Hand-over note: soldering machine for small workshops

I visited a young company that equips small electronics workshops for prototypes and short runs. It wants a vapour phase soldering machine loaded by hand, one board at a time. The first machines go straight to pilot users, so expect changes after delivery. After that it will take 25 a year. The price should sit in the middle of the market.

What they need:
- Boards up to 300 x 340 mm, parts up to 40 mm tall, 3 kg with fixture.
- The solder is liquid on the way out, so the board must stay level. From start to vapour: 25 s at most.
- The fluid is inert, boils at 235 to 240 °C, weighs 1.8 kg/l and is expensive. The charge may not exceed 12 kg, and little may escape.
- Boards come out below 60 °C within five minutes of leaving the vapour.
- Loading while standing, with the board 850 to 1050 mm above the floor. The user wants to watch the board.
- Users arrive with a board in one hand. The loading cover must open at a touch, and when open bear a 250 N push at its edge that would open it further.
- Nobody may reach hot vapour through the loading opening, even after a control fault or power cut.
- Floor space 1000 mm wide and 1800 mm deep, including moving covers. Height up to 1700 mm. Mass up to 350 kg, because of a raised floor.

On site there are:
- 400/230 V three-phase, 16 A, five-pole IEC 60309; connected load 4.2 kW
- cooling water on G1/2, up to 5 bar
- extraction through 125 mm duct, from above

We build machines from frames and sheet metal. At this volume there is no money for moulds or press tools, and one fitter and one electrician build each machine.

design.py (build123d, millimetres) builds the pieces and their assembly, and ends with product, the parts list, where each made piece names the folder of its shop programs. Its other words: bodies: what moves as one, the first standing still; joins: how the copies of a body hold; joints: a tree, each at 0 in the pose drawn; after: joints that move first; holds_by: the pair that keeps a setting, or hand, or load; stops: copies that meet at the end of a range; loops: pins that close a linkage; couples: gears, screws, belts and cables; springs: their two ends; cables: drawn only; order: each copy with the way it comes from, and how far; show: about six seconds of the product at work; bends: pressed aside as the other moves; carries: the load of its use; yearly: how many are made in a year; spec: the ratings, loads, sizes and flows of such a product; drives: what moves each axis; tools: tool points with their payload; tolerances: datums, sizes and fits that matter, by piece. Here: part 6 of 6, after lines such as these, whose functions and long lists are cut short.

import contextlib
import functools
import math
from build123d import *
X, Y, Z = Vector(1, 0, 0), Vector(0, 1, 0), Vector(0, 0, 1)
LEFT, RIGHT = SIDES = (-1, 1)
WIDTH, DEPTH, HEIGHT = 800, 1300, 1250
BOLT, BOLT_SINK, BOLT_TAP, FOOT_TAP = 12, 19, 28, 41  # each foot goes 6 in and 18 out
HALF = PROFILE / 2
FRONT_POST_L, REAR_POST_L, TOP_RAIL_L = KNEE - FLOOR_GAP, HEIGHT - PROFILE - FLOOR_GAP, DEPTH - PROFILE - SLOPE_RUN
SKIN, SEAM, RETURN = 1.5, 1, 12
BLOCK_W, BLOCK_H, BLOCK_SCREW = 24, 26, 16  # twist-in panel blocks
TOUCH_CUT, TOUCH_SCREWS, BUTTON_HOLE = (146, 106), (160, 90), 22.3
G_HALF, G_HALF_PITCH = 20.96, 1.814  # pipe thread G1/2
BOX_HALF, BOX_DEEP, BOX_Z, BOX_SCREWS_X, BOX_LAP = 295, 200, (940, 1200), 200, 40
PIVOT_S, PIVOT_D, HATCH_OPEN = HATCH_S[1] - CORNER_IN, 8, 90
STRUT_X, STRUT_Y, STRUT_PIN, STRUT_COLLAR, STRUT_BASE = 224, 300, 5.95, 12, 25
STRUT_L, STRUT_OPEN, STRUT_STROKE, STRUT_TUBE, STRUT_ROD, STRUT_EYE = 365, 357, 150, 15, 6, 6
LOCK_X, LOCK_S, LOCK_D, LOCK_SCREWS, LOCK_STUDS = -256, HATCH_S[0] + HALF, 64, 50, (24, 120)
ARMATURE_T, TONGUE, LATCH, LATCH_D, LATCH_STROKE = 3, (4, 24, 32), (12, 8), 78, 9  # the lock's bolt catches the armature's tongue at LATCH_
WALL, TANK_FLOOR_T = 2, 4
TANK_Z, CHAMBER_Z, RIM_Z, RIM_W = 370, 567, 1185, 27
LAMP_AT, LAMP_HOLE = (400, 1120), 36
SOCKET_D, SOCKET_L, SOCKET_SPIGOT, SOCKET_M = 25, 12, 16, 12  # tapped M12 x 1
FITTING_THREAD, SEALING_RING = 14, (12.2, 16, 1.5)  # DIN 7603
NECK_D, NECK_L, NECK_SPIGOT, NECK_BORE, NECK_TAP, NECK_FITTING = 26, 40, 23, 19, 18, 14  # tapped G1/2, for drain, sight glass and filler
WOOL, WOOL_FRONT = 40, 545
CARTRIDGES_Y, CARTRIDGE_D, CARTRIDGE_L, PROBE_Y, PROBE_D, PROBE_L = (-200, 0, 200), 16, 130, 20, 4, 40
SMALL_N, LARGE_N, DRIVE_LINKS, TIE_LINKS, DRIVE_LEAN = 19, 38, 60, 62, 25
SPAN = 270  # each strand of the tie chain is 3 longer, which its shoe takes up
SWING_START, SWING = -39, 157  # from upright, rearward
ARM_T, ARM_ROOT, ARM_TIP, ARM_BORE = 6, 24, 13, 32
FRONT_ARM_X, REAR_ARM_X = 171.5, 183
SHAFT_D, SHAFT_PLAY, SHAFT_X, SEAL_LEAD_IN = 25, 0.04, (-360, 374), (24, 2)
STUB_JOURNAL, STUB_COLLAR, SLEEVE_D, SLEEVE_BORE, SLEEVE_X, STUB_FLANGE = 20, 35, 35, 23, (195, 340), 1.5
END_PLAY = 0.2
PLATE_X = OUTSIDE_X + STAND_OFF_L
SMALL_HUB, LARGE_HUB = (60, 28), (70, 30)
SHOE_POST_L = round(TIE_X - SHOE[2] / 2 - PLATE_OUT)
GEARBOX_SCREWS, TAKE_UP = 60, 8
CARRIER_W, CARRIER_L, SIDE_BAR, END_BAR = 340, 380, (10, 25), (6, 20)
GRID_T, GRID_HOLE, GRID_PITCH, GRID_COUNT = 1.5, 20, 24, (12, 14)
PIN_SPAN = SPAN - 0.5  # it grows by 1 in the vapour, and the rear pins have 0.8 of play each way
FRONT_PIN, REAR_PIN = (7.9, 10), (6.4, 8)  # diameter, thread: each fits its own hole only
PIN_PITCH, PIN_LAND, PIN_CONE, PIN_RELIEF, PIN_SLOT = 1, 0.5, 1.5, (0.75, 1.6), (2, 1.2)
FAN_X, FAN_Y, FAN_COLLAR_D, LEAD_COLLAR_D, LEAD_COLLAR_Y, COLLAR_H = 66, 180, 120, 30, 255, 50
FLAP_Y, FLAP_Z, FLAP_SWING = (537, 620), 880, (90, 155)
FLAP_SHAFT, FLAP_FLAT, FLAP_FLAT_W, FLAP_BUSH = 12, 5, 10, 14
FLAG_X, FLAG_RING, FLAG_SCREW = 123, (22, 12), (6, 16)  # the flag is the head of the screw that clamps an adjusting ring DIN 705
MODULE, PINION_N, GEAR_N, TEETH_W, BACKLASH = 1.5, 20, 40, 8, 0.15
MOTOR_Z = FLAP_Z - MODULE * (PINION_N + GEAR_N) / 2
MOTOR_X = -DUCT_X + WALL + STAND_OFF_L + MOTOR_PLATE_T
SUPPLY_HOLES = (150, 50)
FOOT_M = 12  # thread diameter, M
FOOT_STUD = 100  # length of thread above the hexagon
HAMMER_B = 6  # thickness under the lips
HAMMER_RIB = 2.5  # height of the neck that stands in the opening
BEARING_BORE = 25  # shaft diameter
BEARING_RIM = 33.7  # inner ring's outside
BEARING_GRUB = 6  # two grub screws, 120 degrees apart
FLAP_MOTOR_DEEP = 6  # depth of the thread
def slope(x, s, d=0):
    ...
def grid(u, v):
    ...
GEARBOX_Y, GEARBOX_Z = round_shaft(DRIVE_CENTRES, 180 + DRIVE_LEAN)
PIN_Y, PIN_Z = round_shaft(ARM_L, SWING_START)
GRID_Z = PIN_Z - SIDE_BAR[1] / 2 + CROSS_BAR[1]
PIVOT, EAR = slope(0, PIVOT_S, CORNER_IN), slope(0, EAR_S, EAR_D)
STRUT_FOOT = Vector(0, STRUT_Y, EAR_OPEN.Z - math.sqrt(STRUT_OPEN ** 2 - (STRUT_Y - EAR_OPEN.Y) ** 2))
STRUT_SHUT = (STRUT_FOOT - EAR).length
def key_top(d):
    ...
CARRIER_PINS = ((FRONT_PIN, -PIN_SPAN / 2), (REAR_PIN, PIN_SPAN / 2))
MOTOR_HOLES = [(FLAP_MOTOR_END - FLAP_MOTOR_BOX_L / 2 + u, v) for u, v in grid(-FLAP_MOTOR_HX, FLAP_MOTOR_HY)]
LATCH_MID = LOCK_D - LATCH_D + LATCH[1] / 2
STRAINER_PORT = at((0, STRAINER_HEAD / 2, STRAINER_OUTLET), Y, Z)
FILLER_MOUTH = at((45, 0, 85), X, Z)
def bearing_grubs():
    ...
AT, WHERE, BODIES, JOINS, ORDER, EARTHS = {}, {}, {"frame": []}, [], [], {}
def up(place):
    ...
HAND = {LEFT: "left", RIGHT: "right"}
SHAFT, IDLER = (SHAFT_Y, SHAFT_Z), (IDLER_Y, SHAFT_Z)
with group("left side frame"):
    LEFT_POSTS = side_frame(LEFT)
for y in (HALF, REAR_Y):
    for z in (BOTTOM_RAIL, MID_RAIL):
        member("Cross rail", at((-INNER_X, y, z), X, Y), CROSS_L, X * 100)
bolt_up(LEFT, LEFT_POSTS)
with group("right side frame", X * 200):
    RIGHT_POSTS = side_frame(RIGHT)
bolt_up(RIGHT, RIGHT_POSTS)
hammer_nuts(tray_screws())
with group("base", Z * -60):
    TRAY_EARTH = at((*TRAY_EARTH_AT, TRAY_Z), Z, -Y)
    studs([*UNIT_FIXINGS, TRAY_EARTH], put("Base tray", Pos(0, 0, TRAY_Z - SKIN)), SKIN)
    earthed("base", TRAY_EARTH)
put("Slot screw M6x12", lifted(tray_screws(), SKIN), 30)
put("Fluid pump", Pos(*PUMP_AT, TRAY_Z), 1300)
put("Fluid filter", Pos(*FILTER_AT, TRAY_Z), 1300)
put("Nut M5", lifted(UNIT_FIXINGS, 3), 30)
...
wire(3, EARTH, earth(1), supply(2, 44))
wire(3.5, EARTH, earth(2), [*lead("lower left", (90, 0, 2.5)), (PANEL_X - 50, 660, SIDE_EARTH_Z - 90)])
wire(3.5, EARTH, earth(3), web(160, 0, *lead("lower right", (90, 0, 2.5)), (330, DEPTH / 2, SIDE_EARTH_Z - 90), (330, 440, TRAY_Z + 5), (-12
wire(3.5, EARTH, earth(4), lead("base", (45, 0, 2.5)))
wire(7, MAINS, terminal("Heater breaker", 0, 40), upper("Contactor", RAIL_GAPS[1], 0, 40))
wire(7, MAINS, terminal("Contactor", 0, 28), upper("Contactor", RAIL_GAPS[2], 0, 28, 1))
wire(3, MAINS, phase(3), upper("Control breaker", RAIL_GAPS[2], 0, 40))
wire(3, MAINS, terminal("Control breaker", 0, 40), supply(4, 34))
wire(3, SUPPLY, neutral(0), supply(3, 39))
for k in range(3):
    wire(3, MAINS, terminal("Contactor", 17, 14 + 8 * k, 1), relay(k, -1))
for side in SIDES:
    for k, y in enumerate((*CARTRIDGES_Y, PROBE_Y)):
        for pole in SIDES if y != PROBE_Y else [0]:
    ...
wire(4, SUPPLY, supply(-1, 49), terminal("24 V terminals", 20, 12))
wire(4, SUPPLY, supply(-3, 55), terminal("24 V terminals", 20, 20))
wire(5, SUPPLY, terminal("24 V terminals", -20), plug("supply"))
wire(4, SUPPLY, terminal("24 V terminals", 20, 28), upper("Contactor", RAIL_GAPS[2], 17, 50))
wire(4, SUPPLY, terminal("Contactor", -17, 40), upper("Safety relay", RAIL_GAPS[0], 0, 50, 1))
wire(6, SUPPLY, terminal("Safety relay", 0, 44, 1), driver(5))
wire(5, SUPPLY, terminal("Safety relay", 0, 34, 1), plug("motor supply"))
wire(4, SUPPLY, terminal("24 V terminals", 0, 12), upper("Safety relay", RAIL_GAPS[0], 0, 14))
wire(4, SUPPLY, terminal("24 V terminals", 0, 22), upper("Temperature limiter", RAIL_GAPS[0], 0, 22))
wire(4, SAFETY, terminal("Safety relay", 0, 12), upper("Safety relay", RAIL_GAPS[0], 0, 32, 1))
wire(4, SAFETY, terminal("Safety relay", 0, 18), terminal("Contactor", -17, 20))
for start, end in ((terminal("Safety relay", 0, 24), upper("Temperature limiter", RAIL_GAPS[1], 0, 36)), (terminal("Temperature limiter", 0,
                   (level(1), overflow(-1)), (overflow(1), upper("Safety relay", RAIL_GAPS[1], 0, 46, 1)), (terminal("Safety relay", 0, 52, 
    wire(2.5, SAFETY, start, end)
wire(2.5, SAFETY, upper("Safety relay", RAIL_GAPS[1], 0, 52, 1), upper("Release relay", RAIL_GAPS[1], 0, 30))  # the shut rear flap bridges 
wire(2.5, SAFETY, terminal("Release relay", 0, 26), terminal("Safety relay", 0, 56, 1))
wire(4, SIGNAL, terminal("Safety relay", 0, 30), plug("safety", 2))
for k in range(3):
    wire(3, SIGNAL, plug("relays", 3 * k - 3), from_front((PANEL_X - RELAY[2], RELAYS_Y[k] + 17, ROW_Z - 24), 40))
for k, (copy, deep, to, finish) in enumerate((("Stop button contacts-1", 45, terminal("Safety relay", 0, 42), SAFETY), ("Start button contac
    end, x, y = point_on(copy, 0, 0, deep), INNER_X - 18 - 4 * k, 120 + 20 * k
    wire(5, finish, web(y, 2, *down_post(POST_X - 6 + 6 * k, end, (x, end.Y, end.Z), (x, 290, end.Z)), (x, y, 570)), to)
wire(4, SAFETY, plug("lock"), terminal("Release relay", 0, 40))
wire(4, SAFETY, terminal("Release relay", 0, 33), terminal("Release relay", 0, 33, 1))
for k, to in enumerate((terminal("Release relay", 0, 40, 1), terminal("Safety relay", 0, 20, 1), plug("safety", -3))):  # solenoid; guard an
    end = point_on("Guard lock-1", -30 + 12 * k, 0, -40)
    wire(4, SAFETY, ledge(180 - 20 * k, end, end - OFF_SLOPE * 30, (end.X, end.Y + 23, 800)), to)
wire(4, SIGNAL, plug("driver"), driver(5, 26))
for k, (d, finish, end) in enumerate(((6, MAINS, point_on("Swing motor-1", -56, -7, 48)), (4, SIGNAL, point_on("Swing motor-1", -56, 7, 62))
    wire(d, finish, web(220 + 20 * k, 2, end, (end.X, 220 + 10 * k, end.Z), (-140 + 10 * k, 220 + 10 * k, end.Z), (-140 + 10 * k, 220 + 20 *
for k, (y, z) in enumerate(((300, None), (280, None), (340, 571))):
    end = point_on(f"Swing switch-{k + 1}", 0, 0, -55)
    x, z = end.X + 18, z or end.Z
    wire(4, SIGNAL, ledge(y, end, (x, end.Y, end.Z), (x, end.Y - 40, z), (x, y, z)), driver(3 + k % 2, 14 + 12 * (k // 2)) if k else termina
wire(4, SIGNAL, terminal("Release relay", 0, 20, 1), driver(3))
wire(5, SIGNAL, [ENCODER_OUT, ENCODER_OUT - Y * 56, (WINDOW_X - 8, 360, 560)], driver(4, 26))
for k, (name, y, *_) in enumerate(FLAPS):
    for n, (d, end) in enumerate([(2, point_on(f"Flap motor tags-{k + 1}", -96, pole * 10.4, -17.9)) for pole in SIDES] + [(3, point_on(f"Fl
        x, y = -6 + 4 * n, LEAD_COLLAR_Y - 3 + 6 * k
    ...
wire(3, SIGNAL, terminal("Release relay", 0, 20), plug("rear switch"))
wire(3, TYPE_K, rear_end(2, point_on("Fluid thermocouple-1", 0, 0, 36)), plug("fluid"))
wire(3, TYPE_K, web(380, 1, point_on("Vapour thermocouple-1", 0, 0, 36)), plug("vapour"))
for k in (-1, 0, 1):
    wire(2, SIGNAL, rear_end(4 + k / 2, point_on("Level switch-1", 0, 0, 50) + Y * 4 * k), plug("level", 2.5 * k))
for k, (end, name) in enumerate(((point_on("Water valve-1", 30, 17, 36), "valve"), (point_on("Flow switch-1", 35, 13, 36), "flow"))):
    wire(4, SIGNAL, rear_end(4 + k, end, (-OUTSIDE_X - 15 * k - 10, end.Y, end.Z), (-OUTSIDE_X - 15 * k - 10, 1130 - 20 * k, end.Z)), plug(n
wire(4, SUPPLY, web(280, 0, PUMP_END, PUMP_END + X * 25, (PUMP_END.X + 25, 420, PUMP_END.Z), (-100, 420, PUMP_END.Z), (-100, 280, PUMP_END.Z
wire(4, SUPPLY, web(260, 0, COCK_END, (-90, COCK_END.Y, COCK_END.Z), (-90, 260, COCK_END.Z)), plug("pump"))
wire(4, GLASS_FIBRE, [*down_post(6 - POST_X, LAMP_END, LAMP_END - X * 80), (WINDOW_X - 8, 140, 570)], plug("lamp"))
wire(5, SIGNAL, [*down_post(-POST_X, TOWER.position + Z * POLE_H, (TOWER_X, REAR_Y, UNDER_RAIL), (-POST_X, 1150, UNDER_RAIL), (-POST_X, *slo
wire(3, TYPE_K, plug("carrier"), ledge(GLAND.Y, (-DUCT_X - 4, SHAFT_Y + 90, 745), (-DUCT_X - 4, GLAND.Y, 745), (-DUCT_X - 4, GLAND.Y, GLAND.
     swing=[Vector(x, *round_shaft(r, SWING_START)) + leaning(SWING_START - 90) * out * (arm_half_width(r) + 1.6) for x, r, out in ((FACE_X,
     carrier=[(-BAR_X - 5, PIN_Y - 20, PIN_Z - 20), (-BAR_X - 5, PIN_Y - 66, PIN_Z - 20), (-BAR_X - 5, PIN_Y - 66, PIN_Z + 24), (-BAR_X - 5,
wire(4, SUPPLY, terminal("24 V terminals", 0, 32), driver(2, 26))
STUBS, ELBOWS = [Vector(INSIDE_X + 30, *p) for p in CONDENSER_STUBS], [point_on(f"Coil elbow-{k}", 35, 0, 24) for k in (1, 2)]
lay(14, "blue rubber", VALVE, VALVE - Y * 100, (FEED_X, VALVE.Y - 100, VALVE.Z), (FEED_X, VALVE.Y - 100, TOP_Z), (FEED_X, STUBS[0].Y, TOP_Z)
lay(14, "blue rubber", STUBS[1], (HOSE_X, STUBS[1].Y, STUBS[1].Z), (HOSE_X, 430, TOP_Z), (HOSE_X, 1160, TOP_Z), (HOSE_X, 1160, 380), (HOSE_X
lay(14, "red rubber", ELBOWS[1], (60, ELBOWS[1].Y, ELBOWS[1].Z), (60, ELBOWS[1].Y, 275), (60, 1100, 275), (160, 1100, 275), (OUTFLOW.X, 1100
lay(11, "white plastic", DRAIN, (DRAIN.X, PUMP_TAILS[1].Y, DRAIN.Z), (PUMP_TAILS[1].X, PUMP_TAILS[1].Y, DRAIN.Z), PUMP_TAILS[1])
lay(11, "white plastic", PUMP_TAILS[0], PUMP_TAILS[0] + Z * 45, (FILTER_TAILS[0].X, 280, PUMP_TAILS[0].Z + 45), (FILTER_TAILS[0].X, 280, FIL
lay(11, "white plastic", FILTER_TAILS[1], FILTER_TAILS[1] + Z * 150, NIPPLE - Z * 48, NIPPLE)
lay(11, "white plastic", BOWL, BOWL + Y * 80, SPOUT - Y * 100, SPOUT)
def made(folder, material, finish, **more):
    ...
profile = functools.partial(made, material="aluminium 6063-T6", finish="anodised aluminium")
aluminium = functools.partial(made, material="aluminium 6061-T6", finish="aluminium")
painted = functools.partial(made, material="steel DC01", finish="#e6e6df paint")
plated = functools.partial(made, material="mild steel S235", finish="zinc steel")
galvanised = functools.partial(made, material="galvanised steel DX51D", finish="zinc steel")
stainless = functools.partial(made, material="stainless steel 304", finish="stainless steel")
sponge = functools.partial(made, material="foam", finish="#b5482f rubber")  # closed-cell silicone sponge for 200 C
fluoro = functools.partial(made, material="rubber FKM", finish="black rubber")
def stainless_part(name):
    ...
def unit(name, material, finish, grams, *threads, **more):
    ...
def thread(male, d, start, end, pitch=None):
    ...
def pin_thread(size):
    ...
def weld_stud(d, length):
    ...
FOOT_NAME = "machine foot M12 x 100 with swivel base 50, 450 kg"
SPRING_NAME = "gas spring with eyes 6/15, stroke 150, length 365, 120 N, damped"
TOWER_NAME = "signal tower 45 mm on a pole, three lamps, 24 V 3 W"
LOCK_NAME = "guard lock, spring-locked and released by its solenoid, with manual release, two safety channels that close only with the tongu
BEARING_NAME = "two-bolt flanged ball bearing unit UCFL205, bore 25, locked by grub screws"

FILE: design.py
GEAR_MOTOR_NAME = "brushless worm gear motor 24 V 100 W 1500 rpm with Hall sensors, gearbox 300:1, 32 N m, spring-applied brake 1 N m"
ENCODER_NAME = "absolute hollow-shaft encoder 58 mm, bore 25 with clamp ring, 14 bit, RS-485, 24 V"
FLAP_MOTOR_NAME = "worm gear motor 24 V 10 rpm, 3.5 N m, 58 x 40, shaft 8 mm, with Hall encoder"
FAN_NAME = "axial fan with brushless motor, 120 x 120 x 38, 24 V 7 W, 185 m3/h"
LAMP_NAME = "chamber lamp with halogen bulb 24 V 20 W and glass cover, 300 C"
MAIN_SWITCH_NAME = "main switch handle 22 mm, red on yellow, lockable"
STOP_NAME = "emergency stop button 22 mm, 40 mm head, twist release"
SIGHT_NAME = "sight glass G1/2, borosilicate, with a level mark across its middle, 280 C"
TOUCH_NAME = "touch panel 5.7 inch, 24 V 8 W, RS-485"
FOOT_THREADS = [thread(False, BOLT, (0, 0, low), (0, 0, high)) for low, high in ((0, HALF - BOLT_SINK / 2), (HALF + BOLT_SINK / 2, FOOT_TAP))]  # the bottom rail's counterbore crosses it
SOCKET_THREAD = thread(True, SOCKET_M, (0, 0, 0), (0, 0, -FITTING_THREAD), 1)
NECK_THREAD = thread(True, G_HALF, (0, 0, 0), (0, 0, -NECK_FITTING), G_HALF_PITCH)
WATER_SOCKET = thread(False, G_HALF, (0, 0, 0), (0, 0, 14), G_HALF_PITCH)
OPERATOR_THREAD, BLOCK_THREAD = thread(True, 22, (0, 0, 0), (0, 0, -12), 1.5), thread(False, 22, (0, 0, 0), (0, 0, 12), 1.5)
REARWARD, EYE_X = [-1, 0, 0], STRUT_X + (STRUT_EYE + END_PLAY) / 2

product = {
    "name": "Vapour phase reflow soldering machine with swing-arm transport",
    "yearly": 25,
    "pieces": {
        "Front post left": profile("front_post_left", threads=FOOT_THREADS),
        "Rear post left": profile("rear_post_left", threads=[*FOOT_THREADS, thread(False, BOLT, (0, 0, REAR_POST_L), (0, 0, REAR_POST_L - BOLT_TAP))]),
        "Front post right": profile("front_post_right", threads=FOOT_THREADS),
        "Rear post right": profile("rear_post_right", threads=[*FOOT_THREADS, thread(False, BOLT, (0, 0, REAR_POST_L), (0, 0, REAR_POST_L - BOLT_TAP))]),
        "Slope post": profile("slope_post"),
        "Top rail": profile("top_rail"),
        "Side rail": profile("side_rail"),
        "Cross rail": profile("cross_rail"),
        "Rear top rail": profile("rear_top_rail"),
        "Hatch top rail": profile("hatch_top_rail"),
        "Hatch bottom rail": profile("hatch_bottom_rail"),
        "Hatch stile": profile("hatch_stile"),
        "Knee strap": plated("knee_strap"),
        "Brow strap": plated("brow_strap"),
        "Lower front panel": painted("lower_front_panel"),
        "Upper front panel": painted("upper_front_panel"),
        "Top cover": painted("top_cover"),
        "Lower side panel": painted("lower_side_panel"),
        "Upper side panel left": painted("upper_side_panel_left"),
        "Upper side panel right": painted("upper_side_panel_right"),
        "Lower rear panel": painted("lower_rear_panel"),
        "Upper rear panel": painted("upper_rear_panel"),
        "Exhaust box": painted("exhaust_box"),
        "Exhaust box end": painted("exhaust_box_end"),
        "Exhaust stub": painted("exhaust_stub"),
        "Box socket": painted("box_socket", material="mild steel S235"),
        "Base tray": galvanised("base_tray"),
        "Electrical plate": galvanised("electrical_plate"),
        "Hatch liner": stainless("hatch_liner"),
        "Pane frame": stainless("pane_frame"),
        "Strut ear": stainless("strut_ear"),
        "Strut ear pin": stainless("strut_ear_pin"),
        "Strut wall pin": stainless("strut_wall_pin"),
        "Stop horn": stainless("stop_horn"),
        "Side wall left": stainless("side_wall_left"),
        "Side wall right": stainless("side_wall_right"),
        "Front wall": stainless("front_wall"),
        "Chamber floor": stainless("chamber_floor"),
        "Tank floor": stainless("tank_floor"),
        "Rear wall": stainless("rear_wall"),
        "Front bracket": stainless("front_bracket"),
        "Rear bracket": stainless("rear_bracket"),
        "Baffle": stainless("baffle"),
        "Jamb": stainless("jamb"),
        "Cooling coil": stainless("cooling_coil"),
        "Coil pad": stainless("coil_pad"),
        "Rim corner": stainless("rim_corner"),
        "Fascia left": stainless("fascia_left"),
        "Fascia right": stainless("fascia_right"),
        "Sill": stainless("sill"),
        "Fan collar": stainless("fan_collar"),
        "Lead collar": stainless("lead_collar"),
        "Rest peg": stainless("rest_peg"),
        "Exhaust channel": stainless("exhaust_channel"),
        "Channel cap": stainless("channel_cap"),
        "Wall socket": stainless("wall_socket"),
        "Tank neck": stainless("tank_neck"),
        "Seal boss": stainless("seal_boss"),
        "Idler sleeve": stainless("idler_sleeve"),
        "Stand-off": stainless("stand_off"),
        "Lid": stainless("lid"),
        "Lid handle": stainless("lid_handle"),
        "Lintel": stainless("lintel"),
        "Arm": stainless("arm"),
        "Rear arm": stainless("rear_arm"),
        "Arm hub": stainless("arm_hub"),
        "Drive shaft": stainless("drive_shaft"),
        "Idler stub left": stainless("idler_stub_left"),
        "Idler stub right": stainless("idler_stub_right"),
        "Stop post": stainless("stop_post"),
        "Stop bar": stainless("stop_bar"),
        "Carrier end bar": stainless("carrier_end_bar"),
        "Carrier cross bar": stainless("carrier_cross_bar"),
        "Carrier grid": stainless("carrier_grid"),
        "Duct side left": stainless("duct_side_left"),
        "Duct side right": stainless("duct_side_right"),
        "Duct back": stainless("duct_back"),
        "Duct web": stainless("duct_web"),
        "Duct front": stainless("duct_front"),
        "Deck cover": stainless("deck_cover"),
        "Fan deck": stainless("fan_deck"),
        "Air vane": stainless("air_vane"),
        "Drip tray": stainless("drip_tray"),
        "Flap": stainless("flap"),
        "Flap hub": stainless("flap_hub"),
        "Flap boss": stainless("flap_boss"),
        "Flap shaft": stainless("flap_shaft"),
        "Motor plate": stainless("motor_plate"),
        "Carrier side bar": stainless("carrier_side_bar", threads=[thread(False, size[1], (SIDE_BAR[0], 0, z), (PIN_LAND + PIN_CONE, 0, z), PIN_PITCH) for size, z in CARRIER_PINS]),
        "Front carrier pin": stainless("front_carrier_pin", threads=pin_thread(FRONT_PIN)),
        "Rear carrier pin": stainless("rear_carrier_pin", threads=pin_thread(REAR_PIN)),
        "Chain shoe": stainless("chain_shoe"),
        "Bearing plate left": aluminium("bearing_plate_left"),
        "Bearing plate right": aluminium("bearing_plate_right"),
        "Heater plate": aluminium("heater_plate"),
        "Heater cover": galvanised("heater_cover"),
        "Stop finger": plated("stop_finger", material="structural steel S355"),
        "Flap gear": made("flap_gear", "brass C360", "brass"),
        "Flap pinion": made("flap_pinion", "steel C45", "blackened steel"),
        "Thermal spacer": made("thermal_spacer", "phenolic laminate", "brown plastic"),
        "Glazing strip long": made("glazing_strip_long", "rubber EPDM", "grey rubber"),
        "Glazing strip short": made("glazing_strip_short", "rubber EPDM", "grey rubber"),
        "Stop buffer": made("stop_buffer", "rubber NBR", "black rubber"),
        "Pane gasket": sponge("pane_gasket"),
        "Lid gasket": sponge("lid_gasket"),
        "Mouth seal long": fluoro("mouth_seal_long"),
        "Mouth seal short": fluoro("mouth_seal_short"),
        "Duct gasket": fluoro("duct_gasket"),
        "Lintel seal": fluoro("lintel_seal"),
        "Jamb seal": fluoro("jamb_seal"),
        "Threshold seal": fluoro("threshold_seal"),
        "Slot seal left": fluoro("slot_seal_left"),
        "Slot seal right": fluoro("slot_seal_right"),
        "Front seal": sponge("front_seal"),
        "Box gasket": sponge("box_gasket"),
        "Controller board": made("controller_board", "FR4", "green plastic"),
        "Side insulation left": unit("foil-faced mineral wool slab 40 mm, 100 kg/m3, cut to side insulation left", "mineral wool", "#c9c4a8 felt", 2500),
        "Side insulation right": unit("foil-faced mineral wool slab 40 mm, 100 kg/m3, cut to side insulation right", "mineral wool", "#c9c4a8 felt", 2200),
        "Rear insulation": unit("foil-faced mineral wool slab 40 mm, 100 kg/m3, cut to rear insulation", "mineral wool", "#c9c4a8 felt", 1400),
        "Front insulation": unit("foil-faced mineral wool slab 40 mm, 100 kg/m3, cut to front insulation", "mineral wool", "#c9c4a8 felt", 450),
        "Bottom insulation": unit("foil-faced mineral wool slab 40 mm, 100 kg/m3, cut to bottom insulation", "mineral wool", "#c9c4a8 felt", 590),
        "Lid insulation": unit("foil-faced mineral wool slab 40 mm, 100 kg/m3, cut to lid insulation", "mineral wool", "#c9c4a8 felt", 1000),
        "Heater foil": unit("soft graphite heat transfer foil 0.5 mm, 450 C, cut to 140 x 600", "graphite", "dark grey paint", 42),
        "Hatch insulation": unit("mineral fibre board 20 mm, cut to 168 x 188", "mineral wool", "#b4b5b6 felt", 150),
        "Outer pane": unit("toughened glass 615 x 208 x 5", "glass", "clear", 1600),
        "Inner pane": unit("heat-reflecting borosilicate glass 280 x 212 x 4", "glass", "#d9aaa8 clear glass", 530),
        "Core bolt": stainless_part("ISO4762 M12x60"),
        "Cube screw": unit("DIN 7984 low head cap screw M12 x 30", "steel", "blackened steel", 36, thread(True, BOLT, (0, 0, 0), (0, 0, -30))),
        "Slot screw M6x12": stainless_part("ISO7380 M6x12"),
        "Slot screw M6x16": stainless_part("ISO4762 M6x16"),
        "Slot screw M6x20": stainless_part("ISO4762 M6x20"),
        "Armature screw": stainless_part("ISO7380 M6x16"),
        "Panel screw": stainless_part("ISO7380 M5x12"),
        "Button screw M4x6": stainless_part("ISO7380 M4x6"),
        "Button screw M4x8": stainless_part("ISO7380 M4x8"),
        "Board screw": stainless_part("ISO4762 M3x8"),
        "Flag screw": {"bought": "ISO4762 M6x16", "material": "steel", "finish": "zinc steel"},
        "Flag ring": unit("adjusting ring DIN 705 A, 12 x 22 x 12, tapped M6, steel", "steel", "zinc steel", 24, thread(False, FLAG_SCREW[0], (FLAG_RING[0] / 2, 0, 0), (FLAP_SHAFT / 2, 0, 0))),
        "Cap screw M4x25": stainless_part("ISO4762 M4x25"),
        "Cap screw M5x10": {"bought": "ISO4762 M5x10", "material": "steel", "finish": "zinc steel"},
        "Cap screw M8x16": stainless_part("ISO4762 M8x16"),
        "Cap screw M8x20": stainless_part("ISO4762 M8x20"),
        "Cap screw M8x25": stainless_part("ISO4762 M8x25"),
        "Bearing bolt": stainless_part("ISO4017 M12x30"),
        "Set screw M4x4": stainless_part("ISO4026 M4x4"),
        "Set screw M4x6": stainless_part("ISO4026 M4x6"),
        "Set screw M4x10": stainless_part("ISO4026 M4x10"),
        "Set screw M5x8": stainless_part("ISO4026 M5x8"),
        "Set screw M6x5": stainless_part("ISO4026 M6x5"),
        "Set screw M6x12": stainless_part("ISO4026 M6x12"),
        "Nut M4": stainless_part("ISO4032 M4"),
        "Nut M5": stainless_part("ISO4032 M5"),
        "Nut M6": stainless_part("ISO4032 M6"),
        "Foot nut": stainless_part("ISO4035 M12"),
        "Lid nut": stainless_part("DIN466 M5"),
        "Washer M8": stainless_part("ISO7089 M8"),
        "Washer M12": stainless_part("ISO7089 M12"),
        "Large washer M5": unit("large washer ISO 7093 5.3 x 15 x 1.2, stainless", "stainless steel 304", "stainless steel", 1.5),
        "Large washer M6": unit("large washer ISO 7093 6.4 x 18 x 1.6, stainless", "stainless steel 304", "stainless steel", 2.8),
        "Slide sleeve": unit("stainless distance sleeve 6.4 x 12 x 5", "stainless steel 304", "stainless steel", 3.2),
        "Spring washer M4": stainless_part("DIN137 M4"),
        "Clinch nut M4": stainless_part("CLINCH M4"),
        "Hard clinch nut M4": {"bought": "CLINCH M4", "material": "stainless steel A286, age-hardened, for stainless sheet", "finish": "stainless steel"},
        "Cross pin": unit("slotted spring pin ISO 8752 8 x 40, heavy duty, stainless", "stainless spring steel 301", "stainless steel", 8.9),
        "Hatch pivot pin": unit("half-length grooved pin ISO 8745 8 x 60, stainless", "stainless steel 304", "stainless steel", 23),
        "Bearing pin": unit("slotted spring pin ISO 8752 6 x 24", "spring steel", "blackened spring steel", 3.4),
        "Sealing ring": unit("flat sealing ring DIN 7603 12 x 16 x 1.5, copper, for M12", "copper, annealed", "copper", 1.1),
        "Stub grommet": unit("FKM grommet for a 14 mm hole, 14 x 10, 2 mm panel", "rubber FKM", "black rubber", 1.6, flexible=True),
        "Cable sleeve": unit("silicone cable sleeve 6 x 8, 50 long", "silicone", "black rubber", 1.3),
        "Gusset": unit("die-cast corner bracket 45 x 45 x 20 for slot 10", "aluminium", "aluminium", 35),
        "Cable holder": unit("twist-in cable clip for slot 10, with a ring of 30 that opens", "pa6", "black plastic", 8),
        "Earth block": unit("twist-in earth clip for slot 10, toothed to cut the anodising, with stud M5", "steel", "zinc steel", 17, thread(True, 5, (0, 0, 3), (0, 0, 13))),
        "E-clip": stainless_part("DIN6799 5"),
        "Board stand-off": {"bought": "STANDOFF M3x12"},
        "Circlip": unit("shaft circlip DIN 471 20 x 1.2, groove 19 x 1.3", "spring steel", "blackened spring steel", 1.3),
        "Disc spring": unit("disc spring DIN 2093 A, 12.5 x 6.2 x 0.7, 660 N, for 350 C", "stainless spring steel 17-7 PH", "stainless steel", 0.5),
        "Pane spacer": unit("stainless distance sleeve 4.3 x 8 x 8", "stainless steel 304", "stainless steel", 2.5),
        "Clinch stud M4x16": stainless_part("STUD M4x16"),
        "Clinch stud M5x12": stainless_part("STUD M5x12"),
        "Hard clinch stud M5x16": {"bought": "STUD M5x16", "material": "stainless steel A286, age-hardened, for stainless sheet", "finish": "stainless steel"},
        "Weld stud M4x16": weld_stud(4, 16),
        "Weld stud M4x45": weld_stud(4, 45),
        "Weld stud M5x12": weld_stud(5, 12),
        "Heater stud": unit("drawn-arc weld stud M6 x 40 with its collar, ISO 13918 PD, stainless A2", "stainless steel 304", "stainless steel", 9, thread(True, 6, (0, 0, 8), (0, 0, 40))),
        "Panel stud": unit("capacitor-discharge weld stud M5 x 12, ISO 13918 PT, steel 4.8, copper plated", "mild steel", "copper", 2, thread(True, 5, (0, 0, 2), (0, 0, 12))),
        "Hammer nut": unit("hammer nut for profile 45, slot 10, M6, steel", "mild steel", "zinc steel", 8, thread(False, 6, (0, 0, HAMMER_RIB), (0, 0, -HAMMER_B))),
        "Panel block": unit("twist-in panel clip block for slot 10, M5", "zinc alloy", "zinc alloy", 40, thread(False, 5, (0, HALF - SKIN, BLOCK_SCREW), (0, HALF - SKIN - 14, BLOCK_SCREW))),
        "Panel lug": unit("twist-in panel clip with a lug for slot 10, hole 6.6", "zinc alloy", "zinc alloy", 38),
        "Hatch buffer": unit("rubber stop buffer 15 x 8 with stud M4 x 10, 70 Shore A", "rubber NBR", "black rubber", 4, thread(True, 4, (0, 0, 0), (0, 0, -10))),
        "Corner cube": unit("three-way cube connector for profile 50", "aluminium", "black paint", 230),
        "Foot stud": unit(FOOT_NAME, "zinc steel", "zinc steel", 116, thread(True, FOOT_M, (0, 0, 0), (0, 0, FOOT_STUD))),
        "Foot base": unit(FOOT_NAME, "pa6", "black plastic", 22),
        "Gas spring tube": unit(SPRING_NAME, "mild steel S235", "black paint", 95),
        "Gas spring rod": unit(SPRING_NAME, "steel C35", "chrome", 48),
        "Guard lock": unit(LOCK_NAME, "aluminium", "yellow paint", 430),
        "Lock bolt": unit(LOCK_NAME, "hardened steel", "nickel", 20),
        "Lock armature": unit("coded actuator tongue for guard lock", "hardened steel", "nickel", 65),
        "Tower pole": unit(TOWER_NAME, "aluminium", "black paint", 190),
        "Tower lamp green": unit(TOWER_NAME, "pc", "green plastic", 35),
        "Tower lamp amber": unit(TOWER_NAME, "pc", "orange plastic", 35),
        "Tower lamp red": unit(TOWER_NAME, "pc", "red plastic", 35),
        "Pivot bush": unit("flanged composite bush 8 x 10 x 7.5, flange 15", "bronze strip with PTFE lining", "bronze", 2.3),
        "Flap bush": unit("flanged composite bush 12 x 14 x 9, flange 20", "bronze strip with PTFE lining", "bronze", 4),
        "Idler bush": unit("flanged composite bush 20 x 23 x 21.5, flange 30", "bronze strip with PTFE lining", "bronze", 20),
        "Inner idler bush": unit("wrapped composite bush 20 x 23 x 20", "bronze strip with PTFE lining", "bronze", 16),
        "Thrust washer": unit("composite thrust washer 22 x 38 x 1.5", "bronze strip with PTFE lining", "bronze", 9),
        "Idler seal": unit("rotary shaft seal 20 x 30 x 7, FKM with PTFE lip", "rubber FKM", "brown rubber", 7),
        "Shaft seal": unit("rotary shaft seal 25 x 40 x 7, FKM with PTFE lip", "rubber FKM", "brown rubber", 14),
        "Bearing housing": unit(BEARING_NAME, "cast iron", "green paint", 430),
        "Bearing outer ring": unit(BEARING_NAME, "bearing steel 100Cr6 with rubber seals", "bright steel", 105),
        "Bearing inner ring": unit(BEARING_NAME, "bearing steel 100Cr6", "bright steel", 86, *[thread(False, BEARING_GRUB, p.position, p.position - up(p) * (BEARING_RIM - BEARING_BORE) / 2) for p in bearing_grubs()]),
        "Finger key": unit("parallel key DIN 6885 A, 8 x 7 x 20", "steel C45", "steel", 8),
        "Sprocket key": unit("parallel key DIN 6885 A, 8 x 7 x 50", "steel C45", "steel", 21),
        "Small key": unit("parallel key DIN 6885 A, 6 x 6 x 20", "steel C45", "steel", 5),
        "Large sprocket": unit("sprocket 08B-1, 38 teeth, bore 25, keyway 8", "steel C45", "steel", 1550, thread(False, 6, (LARGE_HUB[0] / 2, 0, 14), (key_top(SHAFT_D), 0, 14))),
        "Tie sprocket": unit("sprocket 08B-1, 19 teeth, bore 25, keyway 8", "steel C45", "steel", 596, thread(False, 6, (SMALL_HUB[0] / 2, 0, 14), (key_top(SHAFT_D), 0, 14))),
        "Small sprocket": unit("sprocket 08B-1, 19 teeth, bore 20, keyway 6", "steel C45", "steel", 635, thread(False, 6, (SMALL_HUB[0] / 2, 0, 14), (key_top(STUB_JOURNAL), 0, 14))),
        "Drive chain": unit("endless 08B roller chain of 60 links", "steel", "grey steel", 533),
        "Tie chain": unit("endless 08B roller chain of 62 links", "steel", "grey steel", 551),
        "Swing gearbox": unit(GEAR_MOTOR_NAME, "aluminium", "#3a5f9a paint", 3100, *[thread(False, 8, (*p, 0), (*p, -16)) for p in grid(GEARBOX_SCREWS, GEARBOX_SCREWS)]),
        "Swing gearbox shaft": unit(GEAR_MOTOR_NAME, "steel", "steel", 700),
        "Swing motor": unit(GEAR_MOTOR_NAME, "aluminium", "black paint", 1500),
        "Swing brake": unit(GEAR_MOTOR_NAME, "steel", "zinc steel", 400),
        "Encoder case": unit(ENCODER_NAME, "aluminium", "dark grey paint", 170),
        "Encoder hub": unit(ENCODER_NAME, "stainless steel", "stainless steel", 110),
        "Tether post": unit("hexagon standoff M5 x 60, male and female", "steel", "zinc steel", 25, thread(True, 5, (0, 0, 0), (0, 0, -8)), thread(False, 5, (0, 0, 60), (0, 0, 48))),
        "Shoe post": unit("hexagon standoff M8 x 95, male and female", "steel", "zinc steel", 105, thread(True, 8, (0, 0, 0), (0, 0, -10)), thread(False, 8, (0, 0, SHOE_POST_L), (0, 0, SHOE_POST_L - 18))),
        "Cover post": unit("hexagon coupling nut M6 x 40, stainless", "stainless steel 304", "stainless steel", 19, thread(False, 6, (0, 0, 0), (0, 0, WOOL))),
        "Swing switch": unit("inductive proximity switch M12 x 1, 24 V PNP, 4 mm", "brass", "nickel", 25, thread(True, SOCKET_M, (0, 0, 0), (0, 0, -55), 1)),
        "Switch nut": stainless_part("ISO4035 M12x1"),
        "Flap switch": unit("inductive proximity switch 18 x 18 x 40, 24 V PNP, 5 mm", "pbt", "yellow plastic", 25),
        "Flap gearbox": unit(FLAP_MOTOR_NAME, "zinc alloy", "zinc alloy", 230, *[thread(False, 4, (*p, 0), (*p, -FLAP_MOTOR_DEEP)) for p in MOTOR_HOLES]),
        "Flap motor": unit(FLAP_MOTOR_NAME, "nickel steel", "nickel", 160),
        "Flap motor tags": unit(FLAP_MOTOR_NAME, "brass", "brass", 0.22),
        "Flap motor shaft": unit(FLAP_MOTOR_NAME, "steel", "steel", 18.7),
        "Fan frame": unit(FAN_NAME, "pbt, glass-filled", "black plastic", 180),
        "Fan rotor": unit(FAN_NAME, "pbt, glass-filled, on a steel ring magnet", "dark grey plastic", 124),
        "Cartridge heater": unit("high-density heater cartridge 16 x 130 with glass-fibre leads, 230 V 550 W", "stainless steel 304", "stainless steel", 115),
        "Heater thermocouple": unit("type K thermocouple probe 4 x 38, 600 C", "stainless steel 304", "stainless steel", 8),
        "Fluid thermocouple": unit("screw-in type K thermocouple M12 x 1, 3 x 40", "stainless steel 304", "stainless steel", 45, SOCKET_THREAD),
        "Vapour thermocouple": unit("screw-in type K thermocouple M12 x 1, 3 x 200, with drip collar", "stainless steel 304", "stainless steel", 54, SOCKET_THREAD),
        "Level switch": unit("high-temperature level switch M12 x 1, two contacts, 24 V 1 A, 260 C", "stainless steel 304", "stainless steel", 70, SOCKET_THREAD),
        "Overflow switch": unit("screw-in thermal switch M12 x 1, opens at 150 C, 24 V 2 A, bears 260 C", "stainless steel 304", "stainless steel", 55, SOCKET_THREAD),
        "Sensor gland": unit("compression gland M12 x 1 for a 3 mm lead", "stainless steel 304", "stainless steel", 25, SOCKET_THREAD),
        "Return nipple": unit("hose nipple M12 x 1 for 8 mm hose", "stainless steel 304", "stainless steel", 25, SOCKET_THREAD),
        "Fluid strainer": unit("pot strainer with long neck, 25 micron mesh basket and bowl drain, G1/2 to M12 x 1, 260 C", "stainless steel 304", "stainless steel", 950, NECK_THREAD,
                               thread(False, SOCKET_M, STRAINER_PORT.position, STRAINER_PORT.position - Y * (FITTING_THREAD + 1), 1)),
        "Sight glass body": unit(SIGHT_NAME, "stainless steel 304", "stainless steel", 48, NECK_THREAD),
        "Sight glass": unit(SIGHT_NAME, "glass", "clear glass", 3),
        "Filler": unit("filler elbow G1/2 with long shank and mouth M40 x 1.5", "stainless steel 304", "stainless steel", 290, NECK_THREAD, thread(True, 40, FILLER_MOUTH.position, FILLER_MOUTH.position - X * 12, 1.5)),
        "Filler cap": unit("knurled screw cap M40 x 1.5 with FKM seal", "stainless steel 304", "stainless steel", 80, thread(False, 40, (0, 0, -10), (0, 0, 0), 1.5)),
        "Catch bowl": unit("condensate catch bowl 75 ml, glass, unscrews from its head M12 x 1", "glass", "clear glass", 110, SOCKET_THREAD),
        "Drain cock": unit("solenoid drain valve with long neck, normally shut, 24 V 8 W, M12 x 1 to 8 mm hose", "stainless steel 304", "stainless steel", 330, SOCKET_THREAD),
        "Emptying cock": unit("bulkhead ball valve G1/2 with lockable lever and 8 mm hose tails", "stainless steel 304", "stainless steel", 170, thread(True, G_HALF, (0, 0, 0), (0, 0, -16), G_HALF_PITCH)),
        "Fluid pump": unit("magnet-drive gear pump 24 V 25 W, 2 l/min", "stainless steel", "dark grey paint", 1100),
        "Fluid filter": unit("filter housing with 5 micron cartridge, 8 mm hose tails", "stainless steel", "stainless steel", 1400),
        "Recovery condenser": unit("finned-tube water cooler 165 x 100 x 34, fins at 3, 10 mm tails", "stainless steel", "stainless steel", 880),
        "Coil elbow": unit("compression elbow, 12 mm tube to 10 mm hose", "stainless steel", "stainless steel", 75),
        "Bulkhead union": unit("bulkhead union G1/2", "brass", "brass", 105, thread(True, G_HALF, (0, 0, 0), (0, 0, -26), G_HALF_PITCH), thread(False, G_HALF, (0, 0, 22), (0, 0, 7), G_HALF_PITCH)),
        "Bulkhead nut": unit("back nut G1/2", "brass", "brass", 15, thread(False, G_HALF, (0, 0, 0), (0, 0, 6), G_HALF_PITCH)),
        "Water strainer": unit("Y strainer G1/2, 16 bar", "brass", "brass", 210, WATER_SOCKET, thread(True, G_HALF, (0, 0, 55), (0, 0, 67), G_HALF_PITCH)),
        "Water valve": unit("water solenoid valve G1/2, 2/2 way, normally open, 24 V 8 W, 10 bar", "brass", "brass", 420, WATER_SOCKET),
        "Flow switch": unit("water flow and temperature switch G1/2 with relay contact and two signal outputs, 24 V, 1 l/min, 60 C", "brass", "brass", 330, WATER_SOCKET),
        "Lamp holder": unit(LAMP_NAME, "stainless steel", "stainless steel", 70, thread(True, LAMP_HOLE, (0, 0, 0), (0, 0, -16), 1.5)),
        "Lamp glass": unit(LAMP_NAME, "glass", "clear glass", 30),
        "Lamp nut": unit("lock nut M36 x 1.5", "brass", "nickel", 22, thread(False, LAMP_HOLE, (0, 0, 0), (0, 0, 5), 1.5)),
        "DIN rail": unit("DIN rail 35 x 7.5, 520 long", "steel", "zinc steel", 177),
        "Mains terminals": unit("rail terminal block for the phases, 4 poles of which two are bridged, 400 V 32 A, with rail clip", "pa6", "grey plastic", 40),
        "Neutral terminals": unit("rail terminal block for neutral, 4 bridged poles with 8 clamps, 400 V 32 A, with rail clip", "pa6", "blue plastic", 42),
        "Earth terminals": unit("rail terminal block for earth, 6 poles with 12 clamps, joined by the rail, 4 mm2, with rail clip", "pa6", "#9acd32 plastic", 80),
        "24 V terminals": unit("fused rail terminal block, 10 poles, 24 V 20 A, with rail clip", "pa6", "grey plastic", 160),
        "Heater breaker": unit("circuit breaker, 3 poles, 400 V B10 A, with rail clip", "pa6", "white plastic", 360),
        "Control breaker": unit("circuit breaker, 1 pole, 230 V C6 A, with rail clip", "pa6", "white plastic", 120),
        "Contactor": unit("contactor, 4 poles 20 A with mirror contact, coil 24 V, with rail clip", "pa6", "dark grey plastic", 380),
        "Safety relay": unit("two-channel safety relay 24 V, three contacts 10 A, with rail clip", "pc", "yellow plastic", 190),
        "Release relay": unit("coupling relay with force-guided contacts, 2 NO and 1 NC 6 A, coil 24 V with diode, with rail clip", "pa6", "grey plastic", 70),
        "Temperature limiter": unit("safety temperature limiter, type K, 280 C cut-out with manual reset, 24 V, with rail clip", "pc", "blue plastic", 160),
        "Wireway": unit("slotted wiring duct 60 x 60", "pvc", "grey plastic", 380),
        "Wireway cover": unit("clip-on cover for wiring duct 60", "pvc", "grey plastic", 130),
        "Solid state relay": unit("solid state relay 25 A, 24 to 380 V AC, control 3 to 32 V DC", "plastic on an aluminium base", "black plastic", 103),
        "Swing driver": unit("brushless motor driver 24 V 15 A with separate logic supply, brake output, limit inputs and RS-485", "aluminium", "black paint", 280),
        "Power supply": unit("enclosed power supply 24 V 350 W, 14.6 A, 215 x 115 x 30", "aluminium", "aluminium", 760, *[thread(False, 4, (*p, 0), (*p, 4)) for p in grid(*SUPPLY_HOLES)]),
        "Edge grommet": unit("oblong rubber grommet 300 x 36 for 2.5 mm sheet", "rubber", "black rubber", 20),
        "Earth washer": unit("toothed lock washer DIN 6798 A 5.3", "spring steel", "zinc steel", 0.3),
        "Earth terminal": unit("earth ring terminal for M5 and 2.5 mm2", "copper", "tin", 1.5),
        "Mains inlet": unit("panel inlet IEC 60309, 230 V / 400 V 16 A, 5 poles", "pa6", "red plastic", 170),
        "Main switch plate": unit(MAIN_SWITCH_NAME, "pa6", "yellow plastic", 16, OPERATOR_THREAD),
        "Main switch knob": unit(MAIN_SWITCH_NAME, "pa6", "red plastic", 12),
        "Main switch block": unit("main switch contact block, 3 poles, 400 V 25 A", "pa6", "black plastic", 90, BLOCK_THREAD),
        "Stop button collar": unit(STOP_NAME, "pa6", "yellow plastic", 18, OPERATOR_THREAD),

        "Stop button head": unit(STOP_NAME, "pa6", "red plastic", 14),
        "Stop button contacts": unit("contact block for emergency stop, 2 NC, 24 V 3 A", "pa6", "grey plastic", 32, BLOCK_THREAD),
        "Start button": unit("push button 22 mm, flush, start and reset", "pa6", "green plastic", 14, OPERATOR_THREAD),
        "Start button contacts": unit("contact block for push button, 2 NO, 24 V 3 A", "pa6", "grey plastic", 32, BLOCK_THREAD),
        "Touch panel": unit(TOUCH_NAME, "abs", "dark grey plastic", 620, *[thread(False, 4, (*p, 0), (*p, 7.5)) for p in grid(*TOUCH_SCREWS)]),
        "Touch screen": unit(TOUCH_NAME, "glass", "#16303f plastic", 40),
    },
    "bodies": BODIES,
    "joins": JOINS,
    "joints": [
        {"name": "swing", "type": "hinge", "on": "frame", "moves": "swing", "at": [0, *SHAFT], "axis": REARWARD, "range": [0, SWING], "after": {"rear flap": FLAP_SWING[1]}},
        {"name": "carrier pins", "type": "hinge", "on": "swing", "moves": "carrier", "at": [0, PIN_Y, PIN_Z], "axis": REARWARD},
        *[{"name": f"{HAND[side]} idler", "type": "hinge", "on": "frame", "moves": f"{HAND[side]} idler", "at": [side * PLATE_X, *IDLER], "axis": REARWARD} for side in SIDES],
        {"name": "swing output", "type": "hinge", "on": "frame", "moves": "swing output", "at": [PLATE_X, GEARBOX_Y, GEARBOX_Z], "axis": REARWARD},
        *[{"name": f"{name} flap", "type": "hinge", "on": "frame", "moves": f"{name} flap", "at": [0, y, FLAP_Z], "axis": REARWARD, "range": [0, swing], "after": after}
          for (name, y, _, _), swing, after in zip(FLAPS, FLAP_SWING, ({"rear flap": FLAP_SWING[1], "swing": SWING}, {}))],
        *[{"name": f"{name} pinion", "type": "hinge", "on": "frame", "moves": f"{name} pinion", "at": [MOTOR_X, y, MOTOR_Z], "axis": REARWARD} for name, y, _, _ in FLAPS],
        *[{"name": f"{HAND[side]} fan", "type": "hinge", "on": "frame", "moves": f"{HAND[side]} fan", "at": [side * FAN_X, FAN_Y, CHAMBER_Z - WALL], "axis": [0, 0, -1]} for side in SIDES],
        # The front has no handle: once the bolt is drawn the gas springs lift the hatch, and a hand pushes it shut
        {"name": "lock bolt", "type": "slide", "on": "frame", "moves": "lock bolt", "at": list(slope(LOCK_X + 12, LOCK_S, LOCK_D - LATCH_MID)), "axis": [1, 0, 0], "range": [0, LATCH_STROKE]},
        {"name": "hatch", "type": "hinge", "on": "frame", "moves": "hatch", "at": list(PIVOT), "axis": REARWARD, "range": [0, HATCH_OPEN], "after": {"lock bolt": LATCH_STROKE}, "holds_by": ["Lock bolt-1", "Lock armature-1"]},
        *[{"name": f"{HAND[side]} spring eye", "type": "hinge", "on": "hatch", "moves": f"{HAND[side]} spring tube", "at": list(EAR + X * side * EYE_X), "axis": REARWARD} for side in SIDES],
        *[{"name": f"{HAND[side]} spring stroke", "type": "slide", "on": f"{HAND[side]} spring tube", "moves": f"{HAND[side]} spring rod", "at": list(EAR + X * side * EYE_X + (STRUT_FOOT - EAR) / 2), "axis": list((STRUT_FOOT - EAR).normalized()),
           "range": [STRUT_L - STRUT_STROKE - STRUT_SHUT, STRUT_L - STRUT_SHUT]} for side in SIDES],
    ],
    "springs": [{"copy": f"Gas spring rod-{k}", "from": ["hatch", list(EAR + X * side * EYE_X)], "to": ["frame", list(STRUT_FOOT + X * side * EYE_X)]} for k, side in enumerate(SIDES, 1)],
    "stops": [{"joint": "hatch", "at": HATCH_OPEN, "between": ["Stop horn-1", "Stop buffer-1"]}, {"joint": "hatch", "at": 0, "between": ["Hatch liner-1", "Hatch buffer-1"]}],
    # A shut flap lies on the lips of lintel, jambs and threshold. The arms run between the slot seals' lips, and with the carrier they push the jambs' lips aside.
    "bends": [*[[f"Mouth seal {size}-{k}", "Hatch liner-1"] for size in ("long", "short") for k in (1, 2)],
              *[[seal, f"Flap-{k}"] for seal in ("Lintel seal-1", "Jamb seal-1", "Jamb seal-2", "Threshold seal-1") for k in (1, 2)],
              *[[f"Slot seal {hand}-{k}", f"{arm}-{k}"] for hand in HAND.values() for arm in ("Arm", "Rear arm") for k in (1, 2)],
              *[[f"Jamb seal-{k}", passer] for k in (1, 2)
                for passer in (f"Arm-{k}", f"Rear arm-{k}", f"Pivot bush-{k}", f"Pivot bush-{k + 2}", f"Front carrier pin-{k}", f"Rear carrier pin-{k}", f"E-clip-{k}", f"E-clip-{k + 2}", f"Carrier side bar-{k}")]],
    "loops": [*[{"between": ["carrier", f"{HAND[side]} idler"], "at": [side * (FRONT_ARM_X + ARM_T / 2), PIN_Y + SPAN, PIN_Z], "axis": REARWARD} for side in SIDES],
              *[{"between": [f"{HAND[side]} spring rod", "frame"], "at": list(STRUT_FOOT + X * side * EYE_X), "axis": REARWARD} for side in SIDES]],
    "couples": [{"follows": "swing output", "drive": "swing", "ratio": LARGE_N / SMALL_N, "between": ["Small sprocket-2", "Large sprocket-1"], "belt": "Drive chain-1"},
                {"follows": "right idler", "drive": "swing", "ratio": 1, "between": ["Small sprocket-1", "Tie sprocket-1"], "belt": "Tie chain-1"},
                *[{"follows": f"{name} pinion", "drive": f"{name} flap", "ratio": -GEAR_N / PINION_N, "between": [f"Flap pinion-{k}", f"Flap gear-{k}"]} for k, (name, *_) in enumerate(FLAPS, 1)]],
    # Swing: 0.64 N m x 300 x 0.3 is more than the gearbox's 32 N m, which the chain doubles; the driver's current limit sets the peak. Flaps: 3.5 N m x 2 x 0.9.
    "drives": [{"joint": "swing", "by": ["Swing gearbox-1", "Swing gearbox shaft-1"], "rated": 62, "peak": 95, "speed": 15, "brake": True},
               *[{"joint": f"{name} flap", "by": [f"Flap gearbox-{k}", f"Flap motor shaft-{k}"], "rated": 6, "peak": 9, "speed": 24} for k, (name, *_) in enumerate(FLAPS, 1)],
               {"joint": "lock bolt", "by": ["Guard lock-1", "Lock bolt-1"], "rated": 10, "peak": 15, "speed": 100},
               *[{"joint": f"{HAND[side]} fan", "by": [f"Fan frame-{k}", f"Fan rotor-{k}"], "rated": 0.012, "peak": 0.02, "speed": 16800} for k, side in enumerate(SIDES, 1)]],
    "tools": [{"on": "Carrier grid-1", "at": [0, PIN_Y + PIN_SPAN / 2, GRID_Z + GRID_T], "payload_kg": 3}],
    "carries": [{"on": ["Carrier grid-1"], "newtons": 30}],
    # 400/230 V, 16 A: inlet, main switch, phase block. Neutral and earth go from the inlet to blocks of their own; each conductor has its own clamp (7 of 8 for phases, 8 of 8 neutrals, 11 of 12 earths).
    # Earth goes to studs of its own on the plate, the housing, the frame, the base tray and the five panels round the mains wiring, and to the power supply.
    # Heaters, 3 x 230 V, 4.8 A: 10 A breaker, both contactors, one solid state relay for two cartridges, neutral back to the neutral block.
    # 24 V control, 14.6 A: 6 A breaker, power supply, fused terminals. It feeds board (5 A), safety relays, limiter and the swing driver's logic (0.3 A).
    # 24 V motors, 9 A at peak: from the fused terminals through the fourth pole of the first contactor and both contacts of the second safety relay to the swing driver and the board's bridges.
    # 5 V (0.5 A) and 3.3 V (0.1 A) are made on the board.
    # Swing motor with Hall sensors, brake, encoder, home and end switches: each by its own cable to the swing driver, which hangs on RS-485.
    # Motor and brake draw on the driver's motor supply; sensors, encoder and switches on its logic supply, so that the home switch stays live while the bolt is drawn.
    # Flap motors, 1.6 A at stall, and their encoders: the board's bridges, plugs "front flap" and "rear flap". Flap switches: plugs "front switch" and "rear switch".
    # The rear flap's switch also works the first release relay, and the home switch the second. The lock's solenoid lies in series with both: no fault of the board frees the hatch unless the carrier is home and the flap shut.
    # Fans, pump with drain valve, water valve, lamp, lock solenoid, signal tower and solid state relays: the board's switched outputs, on the plugs of those names.
    # Without power the hatch stays locked and the water runs. The fans idle whenever the bath is hot, which cools the flaps' motors.
    # Left heater plate, fluid, vapour and carrier: the board's four type K inputs. Right heater plate: the limiter. The signal contacts of level and flow: 24 V inputs.
    # Stop button (two channels) and start button: the first safety relay, which drops both contactors and the second relay; the brake then closes.
    # Guard lock (two channels, each through the tongue's and the bolt's contact): the second safety relay, which cuts the motors and resets itself. The board reads the bolt on plug "safety", and senses the motor supply.
    # Limiter, flow switch, level switch and overflow switch: in series with the second contactor's coil. Each cuts the heaters whatever the board or a solid state relay does; the carrier can still come out.
    # In the same line the second safety relay's third contact lies parallel to one of the first release relay: with the hatch unlocked, the bath is heated only behind the shut rear flap.
    "cables": CABLES,
    "order": ORDER,
    "show": [{"move": {"lock bolt": LATCH_STROKE}, "seconds": 0.1}, {"move": {"hatch": HATCH_OPEN}, "seconds": 0.9}, {"move": {"hatch": 0}, "seconds": 0.8}, {"move": {"lock bolt": 0}, "seconds": 0.1},
             {"move": {"rear flap": FLAP_SWING[1]}, "seconds": 0.7}, {"move": {"swing": 85}, "seconds": 0.8},
             {"move": {"swing": SWING, "front flap": FLAP_SWING[0]}, "seconds": 1}, {"move": {"swing": 85, "front flap": 0}, "seconds": 1}, {"move": {"swing": 0}, "seconds": 0.8},
             {"move": {"rear flap": 0, "left fan": 720, "right fan": 720}, "seconds": 0.7}, {"move": {"lock bolt": LATCH_STROKE}, "seconds": 0.1}, {"move": {"hatch": HATCH_OPEN}, "seconds": 0.8}],
    "tolerances": {"together": [["Arm hub", "Drive shaft"]]},
    "spec": {"size": [WIDTH, DEPTH + BOX_DEEP, None], "grams": 280000,
             "loads": [{"joint": "hatch", "newtons": 250}],
             "volts": 400, "watts": 4200, "hot": {**{f"Cartridge heater-{k + 1}": 300 for k in range(2 * len(CARTRIDGES_Y))}, **{f"Heater {part}-{k}": 265 for part in ("foil", "thermocouple") for k in (1, 2)}},
             "flows": [{"of": "water", "bar": 5, "in": list(ELBOWS[0] + Z * 3), "out": list(ELBOWS[1] + X * 3), "bore": 6}], "mates": [["Bulkhead union-1", "G1/2"], ["Bulkhead union-2", "G1/2"]]},
}
